We supply nozzles to the firms that build and refit chip mounters, and they want a vacuum nozzle for small chips that sit close together on the board. Whatever goes down between the neighbours must fit within 0.7 x 1.2 mm over the last 2 mm, long side parallel to the changer flats. It may turn freely 1.5° either way at most, and have 0.05 mm of side play either way. On 80 to 90 kPa of vacuum it should hold 0.2 g at 25 m/s² sideways, or 0.1 g at 50 m/s², with parts up to 2 mm high. Boards aren't flat, so the end has to give 2.5 mm, never press harder than 2 N, push back with at least 0.7 N, and still return when a chip blocks the air. Leakage under 0.5 L/min, please.

It fits the JUKI 500 series ball-lock spindle and changer, so these are fixed, from the rear face: 7 mm spindle bore, latch groove 5.2 mm at the root with a 56° rear flank whose foot is at 2.4 mm, shoulder at 7.5 mm on a 10 mm body, 16 mm disc from 13 to 14.5 mm, then an 11.8 mm boss with flats 10.3 mm apart. The pickup face is at 31 mm. Air comes through a 3 mm port on the centre line. Keep it under 8 g. It has to survive 100 N straight in, 15 N across the end, and 30 N pulling on the disc. Static must drain to the spindle. Plants wash and oil their nozzles every week or two.

We expect 5,000 a year, and it should cost us no more than about €15 each. We're a normal precision-parts firm: presses, wire forming, small moulding machines, printing, lathes, mills, grinding, hardening, finishing, assembly. Outside suppliers do ceramics, castings, sintering and spark erosion.

---

## What the chip and the board ask

The vacuum must press the chip on hard enough for friction to carry it sideways. I assume a friction coefficient of 0.28.

- 0.2 g at 25 m/s²: 0.0002 x 25 / 0.28 + 0.002 N of weight = 0.020 N.
- At 80 kPa that takes 0.020 / 0.08 = 0.25 mm² of opening. The 0.1 g case needs slightly less.
- With the port covered, 90 kPa also draws any sliding tube inward. The spring has to beat that and still stay under 2 N at full stroke.

The handling loads are 100 N along the axis, 15 N across the end and 30 N on the disc.

## Where the 2.5 mm of give comes from

The holder stays latched, and a hollow plunger slides in it with the tip on its front. The 3 mm air port runs straight on as the plunger's guide bore.

| Choice | Taken | Alternative, and why it loses |
|---|---|---|
| Spring | Round the plunger, in front of the body | Inside the bore: 7.1 mm of spring cuts the guide to about 9 mm, so the tip moves 0.042 mm at 0.02 mm of play. It also needs an abutment in the air port |
| Seal | Close ground fit | Rubber ring: its drag could use up the 0.27 N left for the return |
| Angle and stops | One cross pin in two slots | Non-round plunger: a non-round bore to finish to a sealing fit, and stops still to add |
| Air opening | 0.8 x 0.4 mm slit | Round hole: with 0.1 mm walls in the full 0.7 mm it is 0.5 mm wide, or 0.20 mm², which is too little |
| Flange | Acetal | Steel: about 0.6 cm³ more of it brings the nozzle to some 10 g. Aluminium would pass on mass, but costs milling and fastening on every piece |
| Tip | Hardened steel | Ceramic: bought outside, and an insulator unless a special grade is used |

## A blade with a slit in it

The blade is 1.0 x 0.6 mm. The slit has R0.1 corners and an area of 0.31 mm², which leaves 0.1 mm of wall all round. It holds 0.31 x 0.08 = 0.025 N.

The blade keeps its plain section for 2.4 mm, then blends into a 2.4 mm barrel at R0.5. At the start of that blend, 15 N across the thin side gives 15 x 2.4 / 0.046 mm³ = 780 MPa. Stainless 420 at about 54 HRC yields near 1,500 MPa. Unhardened steel would bend.

Spark erosion would cut the slit, but sends every tip outside. Drilling one 0.4 mm hole and broaching it on the lathe, before the blade is milled, serves the price better. The tip is a separate piece, so a spoilt blade does not scrap a finished plunger.

## Guide and seal in one gap

The journal is 2.985 mm in a 3 mm bore, paired to 0.01 to 0.02 mm of play. With the plunger out, about 13 mm is guided and the tip stands 14.6 mm ahead of the guide. It moves 0.0075 + 0.015 x 14.6 / 13 = 0.024 mm to either side.

The slots stay inside the bore through the whole stroke. At least 2.9 mm of unbroken journal seals them from the front. I estimate under 0.2 L/min of leakage even dry.

## The pin that stops, clocks and seals

The guide screw's 1.47 mm shank crosses two slots 1.5 mm wide. The slots are 4.07 mm long, so the travel is 4.07 - 1.47 = 2.6 mm. At 3.97 mm they would give 2.5 mm with no margin for tolerances, and about half the nozzles would fall short. With the slots up to 0.05 mm short and the pin up to 0.01 mm thick, 4.02 - 1.48 = 2.54 mm is left. The flanks meet the pin 1.29 mm from the centre, so the free turn is 0.015 / 1.29 = 0.7° either way.

The screw's head closes the near wall, and its M1.4 thread, with locker, closes the far one. In a crash the pin carries 100 / (2 x 1.70 mm²) = 29 MPa in shear.

Air must also get past the pin. A 2.3 mm bore leaves 1.0 mm² beside it. The neck's 1.85 mm bore, carried through, would leave 0.29 mm², less than the port.

## Spring against vacuum

| | Force |
|---|---|
| Vacuum on the journal: 7.0 mm² x 0.09 MPa | 0.63 N inward |
| Spring, plunger out: 0.128 N/mm x 7.4 mm | 0.95 N outward |
| Spring, fully in: 0.128 x 10.0 mm | 1.28 N outward |

Each spring is tested to 0.05 N, so the weakest has 0.90 - 0.63 = 0.27 N to spare. The wire is 0.25 mm, and the coils stay open at the 4.5 mm inner length.

## Pieces and how 5,000 a year are made

| Piece | Material | Process, and what it asks of the shape |
|---|---|---|
| Body | Stainless 420 | Turned, cross-drilled, tapped, hardened, ground, honed; a relief at the shoulder for the wheel |
| Flange | Acetal | Moulded over the body; 1° draft, and a groove in the spigot to grip |
| Guide screw | Stainless 420 | Turned in one holding, hardened, pin ground; an undercut before the thread |
| Plunger | Stainless 420 | Turned, slotted, hardened, ground centreless |
| Collar | Acetal | Moulded over a rib on the plunger |
| Tip | Stainless 420 | Turned, broached, milled, hardened, ground, blackened, demagnetised |
| Spring | Stainless spring steel 301 | Coiled with closed ends, stress-relieved, load-tested |

Moulding both plastic pieces in place removes two fastening jobs, which also serves the price. Besides raw material, only oil, thread locker and retaining compound are bought. There are no cables or hoses, since the air comes through the spindle.

## Assembly and cleaning

1. Mould the flange onto the body, and the collar onto the plunger.
2. Bond the tip in a jig that squares the blade to the notch in the plunger's rear end.
3. Slip the spring over the rear end, up to the collar.
4. Oil the plunger and push it in from the front, onto a key standing in the air port. The key takes the notch and holds the slots under the cross hole.
5. Drive the guide screw to 0.06 N m.
6. Test length, run-out, spring force, free return and vacuum decay.

At each cleaning the nozzle is washed and oiled whole. Taking out the one screw frees the plunger.

## Check against the brief

| Target | Verdict |
|---|---|
| 0.7 x 1.2 mm over 2 mm | Met: 0.6 x 1.0 over 2.4 mm. The long side is drawn parallel to the changer flats; their angle to the cross hole after moulding to be tested |
| Turn 1.5° either way | Met: 0.9° with the widest slot; the bonding jig's error to be tested |
| Side play 0.05 mm | Met: 0.034 mm at the loosest pairing, with the notched rear 1 mm not counted as guide; run-out of the bonded tip to be tested |
| 0.2 g at 25, 0.1 g at 50 m/s² | 32 and 67 m/s² by calculation; a 2 mm high part of 0.2 g tips at 34. Friction to be tested |
| 2.5 mm give | Met: 2.6 mm nominal, and 2.54 mm with the shortest slots and the thickest pin; travel and leakage to be tested before release |
| Press under 2 N | Met at slow touch: 1.33 N with the strongest spring; impact at full speed to be tested. The release puff adds its pressure x 7.0 mm², which passes 2 N above 0.095 MPa; the host's puff pressure must be asked of the buyer |
| Push 0.7 N, return when blocked | Push met by the spring alone: 0.90 N. Return has 0.27 N over the vacuum; friction to be tested |
| Leak under 0.5 L/min | To be tested; estimate 0.2 |
| Spindle and changer | Drawn to the given sizes; fit to be tested in a real spindle |
| Under 8 g | Met: 6.5 g, estimated |
| 100 N in | Met: 350 MPa in the blade, and 50 / (0.2 x 1.47) = 170 MPa where the pin's last 0.2 mm bears in the far wall, against the hardened steel's 1,500 MPa or so |
| 15 N across | Met in the blade at 780 MPa; the bond to be tested |
| 30 N on the disc | Met: about 27 MPa on the spigot's lip, pulled 6.9 mm off centre; acetal yields at about 65 MPa |
| Static | Steel from tip to spindle, but across a bonded joint and an oil film; resistance to be tested |
| Washing and oiling | Bond, thread locker and the 420 steel to be tested in the plants' wash |
| €15 | Not costed, so not shown; machining, pairing and assembly to be priced at 5,000 a year before release. Moulding in place, the steel tip and the broached slit serve it |

These weak spots stay open:

- The 0.1 mm walls at the port chip easily if the blade lands on an edge. Landing trials must show whether the blade has to grow within its 0.7 x 1.2 mm.
- The pin may stand only 0.015 + 0.0075 = 0.022 mm off the slots' middle before it pinches the plunger. Slots, cross hole and thread therefore need position zones of 0.02 to 0.03 mm, gauged after grinding. I expect a rare nozzle to pinch all the same, and to be paired anew after the final test. At worst, half the zones of thread, screw and slots add up to 0.015 + 0.01 + 0.01 = 0.035 mm, so the slots must be widened, within the 1.5° of turn, and the zones tightened.
- Steel runs on the same steel, so it depends on its oil. If it scores in a run of two weeks' strokes on one oiling, the journal needs a coating.
- 420 is magnetic and may hold on to chips, so the tip is demagnetised after blackening. A magnet near it in use can undo that; whether the plants can demagnetise at each cleaning is a question to the buyer, not yet answered.

design.py (build123d, millimetres) builds the pieces and their assembly, and ends with product, the parts list, where each made piece names the folder of its shop programs. Its other words: bodies: what moves as one, the first standing still; joins: how the copies of a body hold; joints: a tree, each at 0 in the pose drawn; stops: copies that meet at the end of a range; springs: their two ends; order: each copy with the way it comes from, and how far; show: about six seconds of the product at work; stands: false if it is held, hung or bolted down; mounted: what a wall, door or bench holds; part_of: the larger machine; yearly: how many are made in a year; spec: the ratings, loads, sizes and flows of such a product; tools: tool points with their payload; tolerances: datums, sizes and fits that matter, by piece.

FILE: design.py
"""Spring-cushioned vacuum nozzle with a blade tip, for the ball-lock spindle of a chip mounter.

Sizes named _Z run along the centre line, from the rear face toward the tip, with the plunger out.
"""

import math

from build123d import *


LENGTH = 31
STROKE = 2.6  # of the cushion: 2.5 and a margin for the tolerances of slots and pin
EDGE = 0.1  # broken edges
CHAMFER = 0.2
LEAD_IN = 0.3  # at bores and shaft ends

# Body. Head, groove, pilot and shoulder mate with the JUKI 500 series ball-lock spindle.
SPINDLE_BORE_D, PILOT_PLAY = 7, 0.02
SHANK_D = SPINDLE_BORE_D - PILOT_PLAY
REAR_FACE_D = 4.4
HEAD_CONE_Z = 1.3
HEAD_Z = 1.8
LATCH_D = 5.2
LATCH_Z = 2.4  # foot of the flank on which the spindle's balls bear, until its sleeve is lifted
LATCH_R = 0.3  # blends at the groove's root
PILOT_Z = 4.2
RELIEF_D, RELIEF_W = 6.6, 0.5  # run-out for the grinding wheel
SHOULDER_Z = 7.5
BODY_D = 10
FLANGE_Z = 13
BORE_D = 3  # air port, and the plunger's guide
SPIGOT_D, SPIGOT_Z = 6, 16.5  # its end is the spring's seat
KEY_D, KEY_W = 5.2, 1  # groove that locks the flange on the spigot
SPIGOT_R = 0.4  # leaves no notch in the plastic
PIN_Z = 10.1
PIN_HOLE_D, PIN_HOLE_DEPTH = 1.5, 5.6  # from the seat into the far wall; the thread's crests begin clear of the pin's cone
CROSS_HOLE_POSITION = 0.03  # zone for pin hole and thread, to the bore
THREAD_MOUTH_D = 1.7  # opposite the screw's head
COUNTERBORE_D = 4.3
SEAT_X = 3.3  # floor of the counterbore, from the centre line

# Flange. Its disc and flats mate with the pocket of the JUKI 500 series changer.
FLANGE_D, FLANGE_T = 16, 1.5
RIM_R = 0.4
BOSS_D, BOSS_FLATS = 11.8, 10.3  # at the foot
BOSS_Z = 18.8
BOSS_DRAFT = 1
BEVEL_L, BEVEL_ANGLE = 1.2, 28
CORNER_R, BLEND_R = 0.8, 0.25
RECESS_D = 4.2
RING_D, RING_DEPTH = 5.3, 0.1  # shallow step round the recess

# Guide screw: its plain shank is the cross pin, and its tip screws into the body's far wall.
# The seated head shuts the near wall against the vacuum, and the locked thread the far one.
SCREW_HEAD_D = 4.1
SCREW_HEAD_H = 1.6  # to the top of the dome, which stays under the body's surface
DOME_H = 0.4
DOME_R = (SCREW_HEAD_D**2 / 4 + DOME_H**2) / (2 * DOME_H)
DRIVE_W, DRIVE_DEPTH = 0.6, 0.9  # driver slot
DRIVE_ANGLE = 60  # where the slot comes to stand
PIN_PLAY = 0.03  # in the slots; it lets the blade turn 1.3 degrees in all
PIN_D = PIN_HOLE_D - PIN_PLAY
PIN_L = 5  # it ends inside the far wall, short of the hole's floor
PIN_CONE_L = 0.4  # leads the pin into both slots and the far wall
UNDERCUT_D, UNDERCUT_W = 1, 0.5
THREAD_D, THREAD_PITCH = 1.4, 0.3  # ISO coarse; it passes through the slots, and engages 1.3 d
THREAD_L = 2  # its pointed end stays under the body's surface
THREAD_POSITION = 0.02  # zone for the thread, to the ground pin
SCREW_L = PIN_L + PIN_CONE_L + UNDERCUT_W + THREAD_L

# Plunger. It is guided over 13 mm, so its play lets the tip move 0.025 to either side.
# The narrow gap is the vacuum seal: even dry it leaks under 0.2 L/min of the host's 5 or more.
PLUNGER_Z = 3  # fully in, it still ends inside the shank
SLIDE_PLAY = 0.015  # 0.01 to 0.02, paired with the honed bore, and wiped with oil at each cleaning
JOURNAL_D = BORE_D - SLIDE_PLAY
JOURNAL_Z = 19.5  # the journal stays inside the spring's end coil, and centres it
NECK_D = 2.5
NOSE_Z = 25.7
AIR_D, AIR_DEPTH = 2.3, 11.5  # leaves 1 mm2 for the air to pass the pin
SOCKET_D = 1.85  # air way in the neck, and the tip's seat
RIB_D, RIB_W = 2.8, 0.6  # locks the collar against the spring
SLOT_W = PIN_HOLE_D
SLOT_TRAVEL = STROKE - PIN_PLAY  # between the centres of the slot's ends
SLOT_BAND, SLOT_POSITION = 0.012, 0.02  # plus or minus on the slots' width, and their zone to the journal
NOTCH_W, NOTCH_DEPTH = 1.2, 1  # a key in it clocks the plunger while tip and guide screw are fitted

# Collar
COLLAR_D = 4.3
COLLAR_Z, COLLAR_L = 23.6, 1.5
COLLAR_LAND = 0.8
COLLAR_FRONT_D = 2.8
COLLAR_R = 0.25
COLLAR_BACK = 0.4  # plastic behind the rib

# Tip: hardened stainless, blackened and demagnetised
BARREL_D = 2.4
BARREL_Z = 28.1
BLADE_W = 1
BLADE_T = 0.6
ROOT_R = 0.5
BLADE_CORNER_R = 0.05
GLUE_PLAY = 0.04  # for the retaining compound
STEM_D, STEM_L = SOCKET_D - GLUE_PLAY, 3
TIP_BORE_D, TIP_BORE_DEPTH = 1.2, 5  # it ends in the barrel, behind the blade
PORT_T, PORT_W, PORT_R = 0.4, 0.8, 0.1

# Spring: in stainless wire 0.128 N/mm, 0.95 N (tested to 0.05 N) with the plunger out and 1.28 N fully in; its coils stay open.
# With the tip covered, 90 kPa of vacuum draws the journal in with 0.63 N, so the weakest spring has 0.27 N to spare.
SPRING_D, WIRE_D = 3.7, 0.25
SPRING_COILS = 6.5
SPRING_FREE = 14.5
SPRING_FITTED = COLLAR_Z - SPIGOT_Z

DRILL_POINT = 140  # carbide drills

# Lengths of the pieces, each from its own origin
FLANGE_L = BOSS_Z - FLANGE_Z
PLUNGER_L = NOSE_Z - PLUNGER_Z
JOURNAL_L = JOURNAL_Z - PLUNGER_Z
RIB_AT = COLLAR_Z + COLLAR_BACK - PLUNGER_Z
SLOT_AT = PIN_Z + STROKE / 2 - PLUNGER_Z
BARREL_L = BARREL_Z - NOSE_Z
TIP_L = LENGTH - NOSE_Z

UP = (Align.CENTER, Align.CENTER, Align.MIN)


def point_length(d):
    """How far a drill's point reaches beyond its full diameter."""
    return d / 2 / math.tan(math.radians(DRILL_POINT / 2))


def rim(part, d, z):
    """The round edge of diameter d at height z."""
    circles = part.edges().filter_by(GeomType.CIRCLE)
    return [e for e in circles if abs(e.radius - d / 2) < 1e-4 and abs(e.arc_center.Z - z) < 1e-4]


def drilled_section(d, start, depth):
    """Half section of a blind hole that is drilled upward from start."""
    return [(0, start), (d / 2, start), (d / 2, start + depth), (0, start + depth + point_length(d))]


def make_body():
    with BuildPart() as body:
        with BuildSketch(Plane.XZ):
            Polygon(
                (0, 0), (REAR_FACE_D / 2, 0),
                (SHANK_D / 2, HEAD_CONE_Z), (SHANK_D / 2, HEAD_Z),
                (LATCH_D / 2, LATCH_Z), (LATCH_D / 2, PILOT_Z),
                (SHANK_D / 2, PILOT_Z), (SHANK_D / 2, SHOULDER_Z - RELIEF_W),
                (RELIEF_D / 2, SHOULDER_Z - RELIEF_W), (RELIEF_D / 2, SHOULDER_Z),
                (BODY_D / 2, SHOULDER_Z), (BODY_D / 2, FLANGE_Z),
                (KEY_D / 2, FLANGE_Z), (KEY_D / 2, FLANGE_Z + KEY_W),
                (SPIGOT_D / 2, FLANGE_Z + KEY_W), (SPIGOT_D / 2, SPIGOT_Z), (0, SPIGOT_Z),
                align=None)
        revolve(axis=Axis.Z)
        chamfer(rim(body, SHANK_D, PILOT_Z) + rim(body, BODY_D, SHOULDER_Z), CHAMFER)
        fillet(rim(body, LATCH_D, LATCH_Z) + rim(body, LATCH_D, PILOT_Z), LATCH_R)
        fillet(rim(body, SPIGOT_D, SPIGOT_Z), SPIGOT_R)
        chamfer(rim(body, SPIGOT_D, FLANGE_Z + KEY_W), LEAD_IN)
        # The spigot is knurled, so that the flange cannot turn on it; it is drawn smooth
        # Through bore; the front lead-in is small, so that the spring keeps a flat seat
        Cylinder(BORE_D / 2, SPIGOT_Z, align=UP, mode=Mode.SUBTRACT)
        chamfer(rim(body, BORE_D, 0), LEAD_IN)
        chamfer(rim(body, BORE_D, SPIGOT_Z), EDGE)
        # Counterbore and pin hole for the guide screw
        with Locations(Plane((BODY_D / 2, 0, PIN_Z), z_dir=(1, 0, 0))):
            Hole(COUNTERBORE_D / 2, depth=BODY_D / 2 - SEAT_X)
        with Locations(Plane((SEAT_X, 0, PIN_Z), z_dir=(1, 0, 0))):
            CounterSinkHole(PIN_HOLE_D / 2, PIN_HOLE_D / 2 + LEAD_IN, depth=PIN_HOLE_DEPTH, counter_sink_angle=90)
        # Its thread, through the far wall
        with Locations(Plane((-BODY_D / 2, 0, PIN_Z), z_dir=(-1, 0, 0))):
            CounterSinkHole(THREAD_D / 2, THREAD_MOUTH_D / 2, depth=BODY_D / 2, counter_sink_angle=90)
    return body.part


def boss_side(half_width):
    """Half section of the boss: a drafted wall, then the bevel that leads it into the changer's pocket."""
    wall = FLANGE_L - BEVEL_L
    waist = half_width - (wall - FLANGE_T) * math.tan(math.radians(BOSS_DRAFT))
    crown = waist - BEVEL_L * math.tan(math.radians(BEVEL_ANGLE))
    return [(half_width, FLANGE_T), (waist, wall), (crown, FLANGE_L)]


def make_flange():
    seat = SPIGOT_Z - FLANGE_Z
    with BuildPart() as flange:
        # Boss, with two flats
        with BuildSketch(Plane.XZ):
            Polygon((0, FLANGE_T), *boss_side(BOSS_D / 2), (0, FLANGE_L), align=None)
        revolve(axis=Axis.Z)
        with BuildSketch(Plane.XZ):
            side = boss_side(BOSS_FLATS / 2)
            Polygon(*side, *[(-x, z) for x, z in reversed(side)], align=None)
        extrude(amount=BOSS_D, both=True, mode=Mode.INTERSECT)
        corners = [e for e in flange.edges() if e.bounding_box().size.Z > EDGE and abs(e.center().Y) > EDGE]
        fillet(corners, CORNER_R)
        fillet(flange.faces().sort_by(Axis.Z)[-1].edges(), BLEND_R)
        # Disc
        Cylinder(FLANGE_D / 2, FLANGE_T, align=UP)
        front = flange.faces().filter_by(Plane.XY).sort_by(Axis.Z)[1]
        fillet(front.inner_wires()[0].edges(), BLEND_R)
        fillet(rim(flange, FLANGE_D, FLANGE_T), RIM_R)
        # Room of the spigot, the spring's recess and the step round it
        with BuildSketch(Plane.XZ):
            Polygon(
                (0, 0), (KEY_D / 2, 0), (KEY_D / 2, KEY_W), (SPIGOT_D / 2, KEY_W), (SPIGOT_D / 2, seat),
                (RECESS_D / 2, seat), (RECESS_D / 2, FLANGE_L - RING_DEPTH),
                (RING_D / 2, FLANGE_L - RING_DEPTH), (RING_D / 2, FLANGE_L), (0, FLANGE_L),
                align=None)
        revolve(axis=Axis.Z, mode=Mode.SUBTRACT)
        fillet(rim(flange, SPIGOT_D, seat), SPIGOT_R)
        chamfer(rim(flange, SPIGOT_D, KEY_W), LEAD_IN)
    return flange.part


def make_guide_screw():
    """The origin lies under the head; pin and thread point to -z."""
    with BuildPart() as screw:
        with BuildSketch(Plane.XZ):
            with BuildLine():
                side = Polyline(
                    (0, SCREW_HEAD_H), (0, -SCREW_L), (THREAD_D / 2, -SCREW_L), (THREAD_D / 2, THREAD_L - SCREW_L),
                    (UNDERCUT_D / 2, THREAD_L - SCREW_L), (UNDERCUT_D / 2, -PIN_L - PIN_CONE_L),
                    (PIN_D / 2, -PIN_L), (PIN_D / 2, 0),
                    (SCREW_HEAD_D / 2, 0), (SCREW_HEAD_D / 2, SCREW_HEAD_H - DOME_H))
                RadiusArc(side @ 0, side @ 1, DOME_R)
            make_face()
        revolve(axis=Axis.Z)
        chamfer(rim(screw, THREAD_D, -SCREW_L), LEAD_IN)
        with BuildSketch(Plane.XY.offset(SCREW_HEAD_H)):
            Rectangle(2 * SCREW_HEAD_D, DRIVE_W)
        extrude(amount=-DRIVE_DEPTH, mode=Mode.SUBTRACT)
    return screw.part


def make_plunger():
    with BuildPart() as plunger:
        with BuildSketch(Plane.XZ):
            Polygon(
                (0, 0), (JOURNAL_D / 2 - EDGE, 0), (JOURNAL_D / 2, LEAD_IN),
                (JOURNAL_D / 2, JOURNAL_L - (JOURNAL_D - NECK_D) / 2), (NECK_D / 2, JOURNAL_L),
                (NECK_D / 2, RIB_AT), (RIB_D / 2, RIB_AT), (RIB_D / 2, RIB_AT + RIB_W), (NECK_D / 2, RIB_AT + RIB_W),
                (NECK_D / 2, PLUNGER_L), (0, PLUNGER_L),
                align=None)
        revolve(axis=Axis.Z)
        # Air way: wide from the rear, narrow through the neck
        Cylinder(SOCKET_D / 2, PLUNGER_L, align=UP, mode=Mode.SUBTRACT)
        with BuildSketch(Plane.XZ):
            Polygon(*drilled_section(AIR_D, 0, AIR_DEPTH), align=None)
        revolve(axis=Axis.Z, mode=Mode.SUBTRACT)
        chamfer(rim(plunger, NECK_D, PLUNGER_L) + rim(plunger, SOCKET_D, PLUNGER_L), EDGE)
        # Guide slots through both walls: their ends are the two stops, their flanks keep the blade square
        with BuildSketch(Plane.YZ):
            with Locations((0, SLOT_AT)):
                SlotCenterToCenter(SLOT_TRAVEL, SLOT_W, rotation=90)
        extrude(amount=JOURNAL_D, both=True, mode=Mode.SUBTRACT)
        # Clocking notch across the rear end, in line with the slots
        with BuildSketch(Plane.YZ):
            SlotOverall(2 * NOTCH_DEPTH, NOTCH_W, rotation=90)
        extrude(amount=JOURNAL_D, both=True, mode=Mode.SUBTRACT)
    return plunger.part


def make_collar():
    with BuildPart() as collar:
        with BuildSketch(Plane.XZ):
            Polygon(
                (NECK_D / 2, 0), (COLLAR_D / 2, 0), (COLLAR_D / 2, COLLAR_LAND),
                (COLLAR_FRONT_D / 2, COLLAR_L), (NECK_D / 2, COLLAR_L),
                align=None)
        revolve(axis=Axis.Z)
        fillet(rim(collar, COLLAR_D, 0) + rim(collar, COLLAR_D, COLLAR_LAND), COLLAR_R)
        # Room of the plunger's rib
        with Locations((0, 0, COLLAR_BACK)):
            Cylinder(RIB_D / 2, RIB_W, align=UP, mode=Mode.SUBTRACT)
    return collar.part


def make_tip():
    """The origin lies at the shoulder that bears on the plunger's nose."""
    with BuildPart() as tip:
        Cylinder(BARREL_D / 2, BARREL_L, align=UP)
        # Blade, blended into the barrel
        with BuildSketch(Plane.XY.offset(BARREL_L)):
            RectangleRounded(BLADE_T, BLADE_W, BLADE_CORNER_R)
        extrude(amount=TIP_L - BARREL_L)
        fillet(tip.faces().filter_by(Plane.XY).sort_by(Axis.Z)[1].inner_wires()[0].edges(), ROOT_R)
        chamfer(rim(tip, BARREL_D, BARREL_L), EDGE)
        # Stem
        with BuildSketch():
            Circle(STEM_D / 2)
        extrude(amount=-STEM_L)
        chamfer(rim(tip, STEM_D, -STEM_L), LEAD_IN, EDGE, reference=tip.faces().filter_by(GeomType.CYLINDER).sort_by(Axis.Z)[0])
        # Bore from the stem, and the port through the blade
        with BuildSketch(Plane.XZ):
            Polygon(*drilled_section(TIP_BORE_D, -STEM_L, TIP_BORE_DEPTH), align=None)
        revolve(axis=Axis.Z, mode=Mode.SUBTRACT)
        with BuildSketch(Plane.XY.offset(TIP_L)):
            RectangleRounded(PORT_T, PORT_W, PORT_R)
        extrude(amount=-TIP_L, mode=Mode.SUBTRACT)
    return tip.part


def make_spring():
    with BuildPart() as spring:
        with BuildSketch():
            Circle(SPRING_D / 2)
            Circle(SPRING_D / 2 - WIRE_D, mode=Mode.SUBTRACT)
        extrude(amount=SPRING_FITTED)
    return spring.part


TILT = math.atan2((FLANGE_D - SHANK_D) / 2, FLANGE_Z - HEAD_CONE_Z)
POSE = Pos(0, 0, SHANK_D / 2 * math.cos(TILT) - HEAD_CONE_Z * math.sin(TILT)) * Rot(0, math.degrees(TILT) - 90, 0)
FORWARD = Vector(-math.cos(TILT), 0, math.sin(TILT))
SCREW_SIDE = Vector(math.sin(TILT), 0, math.cos(TILT))


def at(z, y=0):
    return (POSE * Pos(0, y, z)).position


if __name__ == "__main__":
    assembly = Compound(children=[
        POSE * make_body(),  # Body-1
        POSE * Pos(0, 0, FLANGE_Z) * make_flange(),  # Flange-1
        POSE * Pos(SEAT_X, 0, PIN_Z) * Rot(0, 90, 0) * Rot(0, 0, DRIVE_ANGLE) * make_guide_screw(),  # Guide screw-1
        POSE * Pos(0, 0, PLUNGER_Z) * make_plunger(),  # Plunger-1
        POSE * Pos(0, 0, COLLAR_Z) * make_collar(),  # Collar-1
        POSE * Pos(0, 0, NOSE_Z) * make_tip(),  # Tip-1
        POSE * Pos(0, 0, SPIGOT_Z) * make_spring(),  # Spring-1
    ])

GREEN = "#08a63f plastic"
THREAD = {"d": THREAD_D, "pitch": THREAD_PITCH}

product = {
    "name": "SMT pick-and-place vacuum nozzle",
    "yearly": 5000,
    "part_of": "SMT pick-and-place machine",
    # In use it hangs tip down in the spindle, latched by its shank and not bolted
    "stands": False,
    "mounted": ["Body-1"],
    "pieces": {
        "Body": {"folder": "body", "material": "stainless steel 420", "finish": "stainless steel",
                 "threads": [{"male": False, **THREAD, "from": [-BODY_D / 2, 0, PIN_Z], "to": [SEAT_X - PIN_HOLE_DEPTH, 0, PIN_Z]}]},
        "Flange": {"folder": "flange", "material": "acetal (POM)", "finish": GREEN},
        "Guide screw": {"folder": "guide_screw", "material": "stainless steel 420", "finish": "stainless steel",
                        "threads": [{"male": True, **THREAD, "from": [0, 0, THREAD_L - SCREW_L], "to": [0, 0, -SCREW_L]}]},
        "Plunger": {"folder": "plunger", "material": "stainless steel 420", "finish": "stainless steel"},
        "Collar": {"folder": "collar", "material": "acetal (POM)", "finish": GREEN},
        "Tip": {"folder": "tip", "material": "stainless steel 420", "finish": "blackened steel"},
        "Spring": {"folder": "spring", "material": "stainless spring steel 301", "finish": "stainless steel"},
    },
    "bodies": {
        "holder": ["Body-1", "Flange-1", "Guide screw-1"],
        "slide": ["Plunger-1", "Collar-1", "Tip-1"],
    },
    "joins": [
        ["Flange-1", "Body-1", "overmould"],
        ["Collar-1", "Plunger-1", "overmould"],
        ["Tip-1", "Plunger-1", "glue"],  # cured in a jig that centres the blade and holds it square to the plunger's notch
    ],
    # The cushion is passive. Travel, rotation, vacuum valve, sensor and stop circuit are the host machine's,
    # so the nozzle has no drive, cable or board.
    "joints": [{"name": "cushion", "type": "slide", "on": "holder", "moves": "slide",
                "at": at(SPIGOT_Z), "axis": -FORWARD, "range": [0, STROKE]}],
    "stops": [{"joint": "cushion", "at": end, "between": ["Plunger-1", "Guide screw-1"]} for end in (0, STROKE)],
    "springs": [{"copy": "Spring-1", "from": ["holder", at(SPIGOT_Z)], "to": ["slide", at(COLLAR_Z)]}],
    # The port of 0.31 mm2 holds 0.025 N at 80 kPa. Sideways only friction carries the part: the rated 0.2 g
    # stays on up to 25 m/s2, and parts under 0.1 g, as all chips of the blade's size are, at 50 m/s2.
    "tools": [{"on": "Tip-1", "at": at(LENGTH), "payload_kg": 0.0002}],
    "order": [
        {"put": ["Body-1"]},
        {"put": ["Flange-1"], "from": FORWARD, "travel": FLANGE_L},  # moulded in place, not pushed on
        {"group": "plunger", "steps": [
            {"put": ["Plunger-1"]},
            {"put": ["Collar-1"], "from": FORWARD, "travel": 2 * COLLAR_L},  # moulded in place, not pushed on
            {"put": ["Tip-1"], "from": FORWARD, "travel": 2 * STEM_L},
            {"put": ["Spring-1"], "from": -FORWARD, "travel": PLUNGER_L},
        ]},
        # The oiled plunger is pushed in onto a key that stands in the air port: it clocks the slots, and stops them at mid-stroke
        {"put": ["@plunger"], "from": FORWARD, "travel": PLUNGER_L},
        {"put": ["Guide screw-1"], "from": SCREW_SIDE, "travel": BODY_D + 2},  # 0.06 N m; a dry patch of thread locker locks and seals it
    ],
    "show": [
        {"move": {"cushion": STROKE / 2}, "seconds": 1},
        {"move": {"cushion": 0}, "seconds": 1},
        {"move": {"cushion": STROKE}, "seconds": 2},
        {"move": {"cushion": 0}, "seconds": 2},
    ],
    # The pin crosses both slots of a closely guided plunger: slots, cross hole and thread are gauged to the centre line after grinding
    "tolerances": {
        "Body": {"datums": [[BORE_D / 2, 0, PILOT_Z], [(SHANK_D + BODY_D) / 4, 0, SHOULDER_Z]],
                 "features": [{"at": [x, 0, PIN_Z], "d": d, "position": CROSS_HOLE_POSITION}
                              for x, d in (((BORE_D / 2 + SEAT_X) / 2, PIN_HOLE_D), (-SEAT_X, THREAD_D))]},
        "Guide screw": {"datums": [[PIN_D / 2, 0, -PIN_L / 2], [PIN_D, 0, 0]],
                        "features": [{"at": [0, 0, THREAD_L / 2 - SCREW_L], "d": THREAD_D, "position": THREAD_POSITION}]},
        "Plunger": {"features": [{"at": [AIR_D / 2, 0, SLOT_AT + end * SLOT_TRAVEL / 2], "d": SLOT_W,
                                  "size": [-SLOT_BAND, SLOT_BAND], "position": SLOT_POSITION} for end in (-1, 1)]},
    },
    "spec": {
        "grams": 6.5,
        # The host's descent pushes the plunger in, and the spring only returns it
        "work": [{"drive": "cushion", "by": "spring", "out": "cushion", "travel": STROKE, "newtons": 0.7}],
        # The 0.9 bar are vacuum, below the atmosphere; the puff that releases the chip runs the other way
        "flows": [{"of": "air", "bar": 0.9, "in": at(LENGTH - LEAD_IN), "out": at(1), "bore": PORT_T}],
        "loads": [
            {"on": "Tip-1", "newtons": 100, "way": -FORWARD, "at": at(LENGTH)},  # a crash, or a hand, against the inner stop
            {"on": "Tip-1", "newtons": 15, "way": SCREW_SIDE, "at": at(LENGTH)},  # a finger across the blade
            {"on": "Flange-1", "newtons": 30, "way": FORWARD, "at": at(FLANGE_Z, BOSS_D / 2 + 1)},  # pulled off the spindle
        ],
    },
}
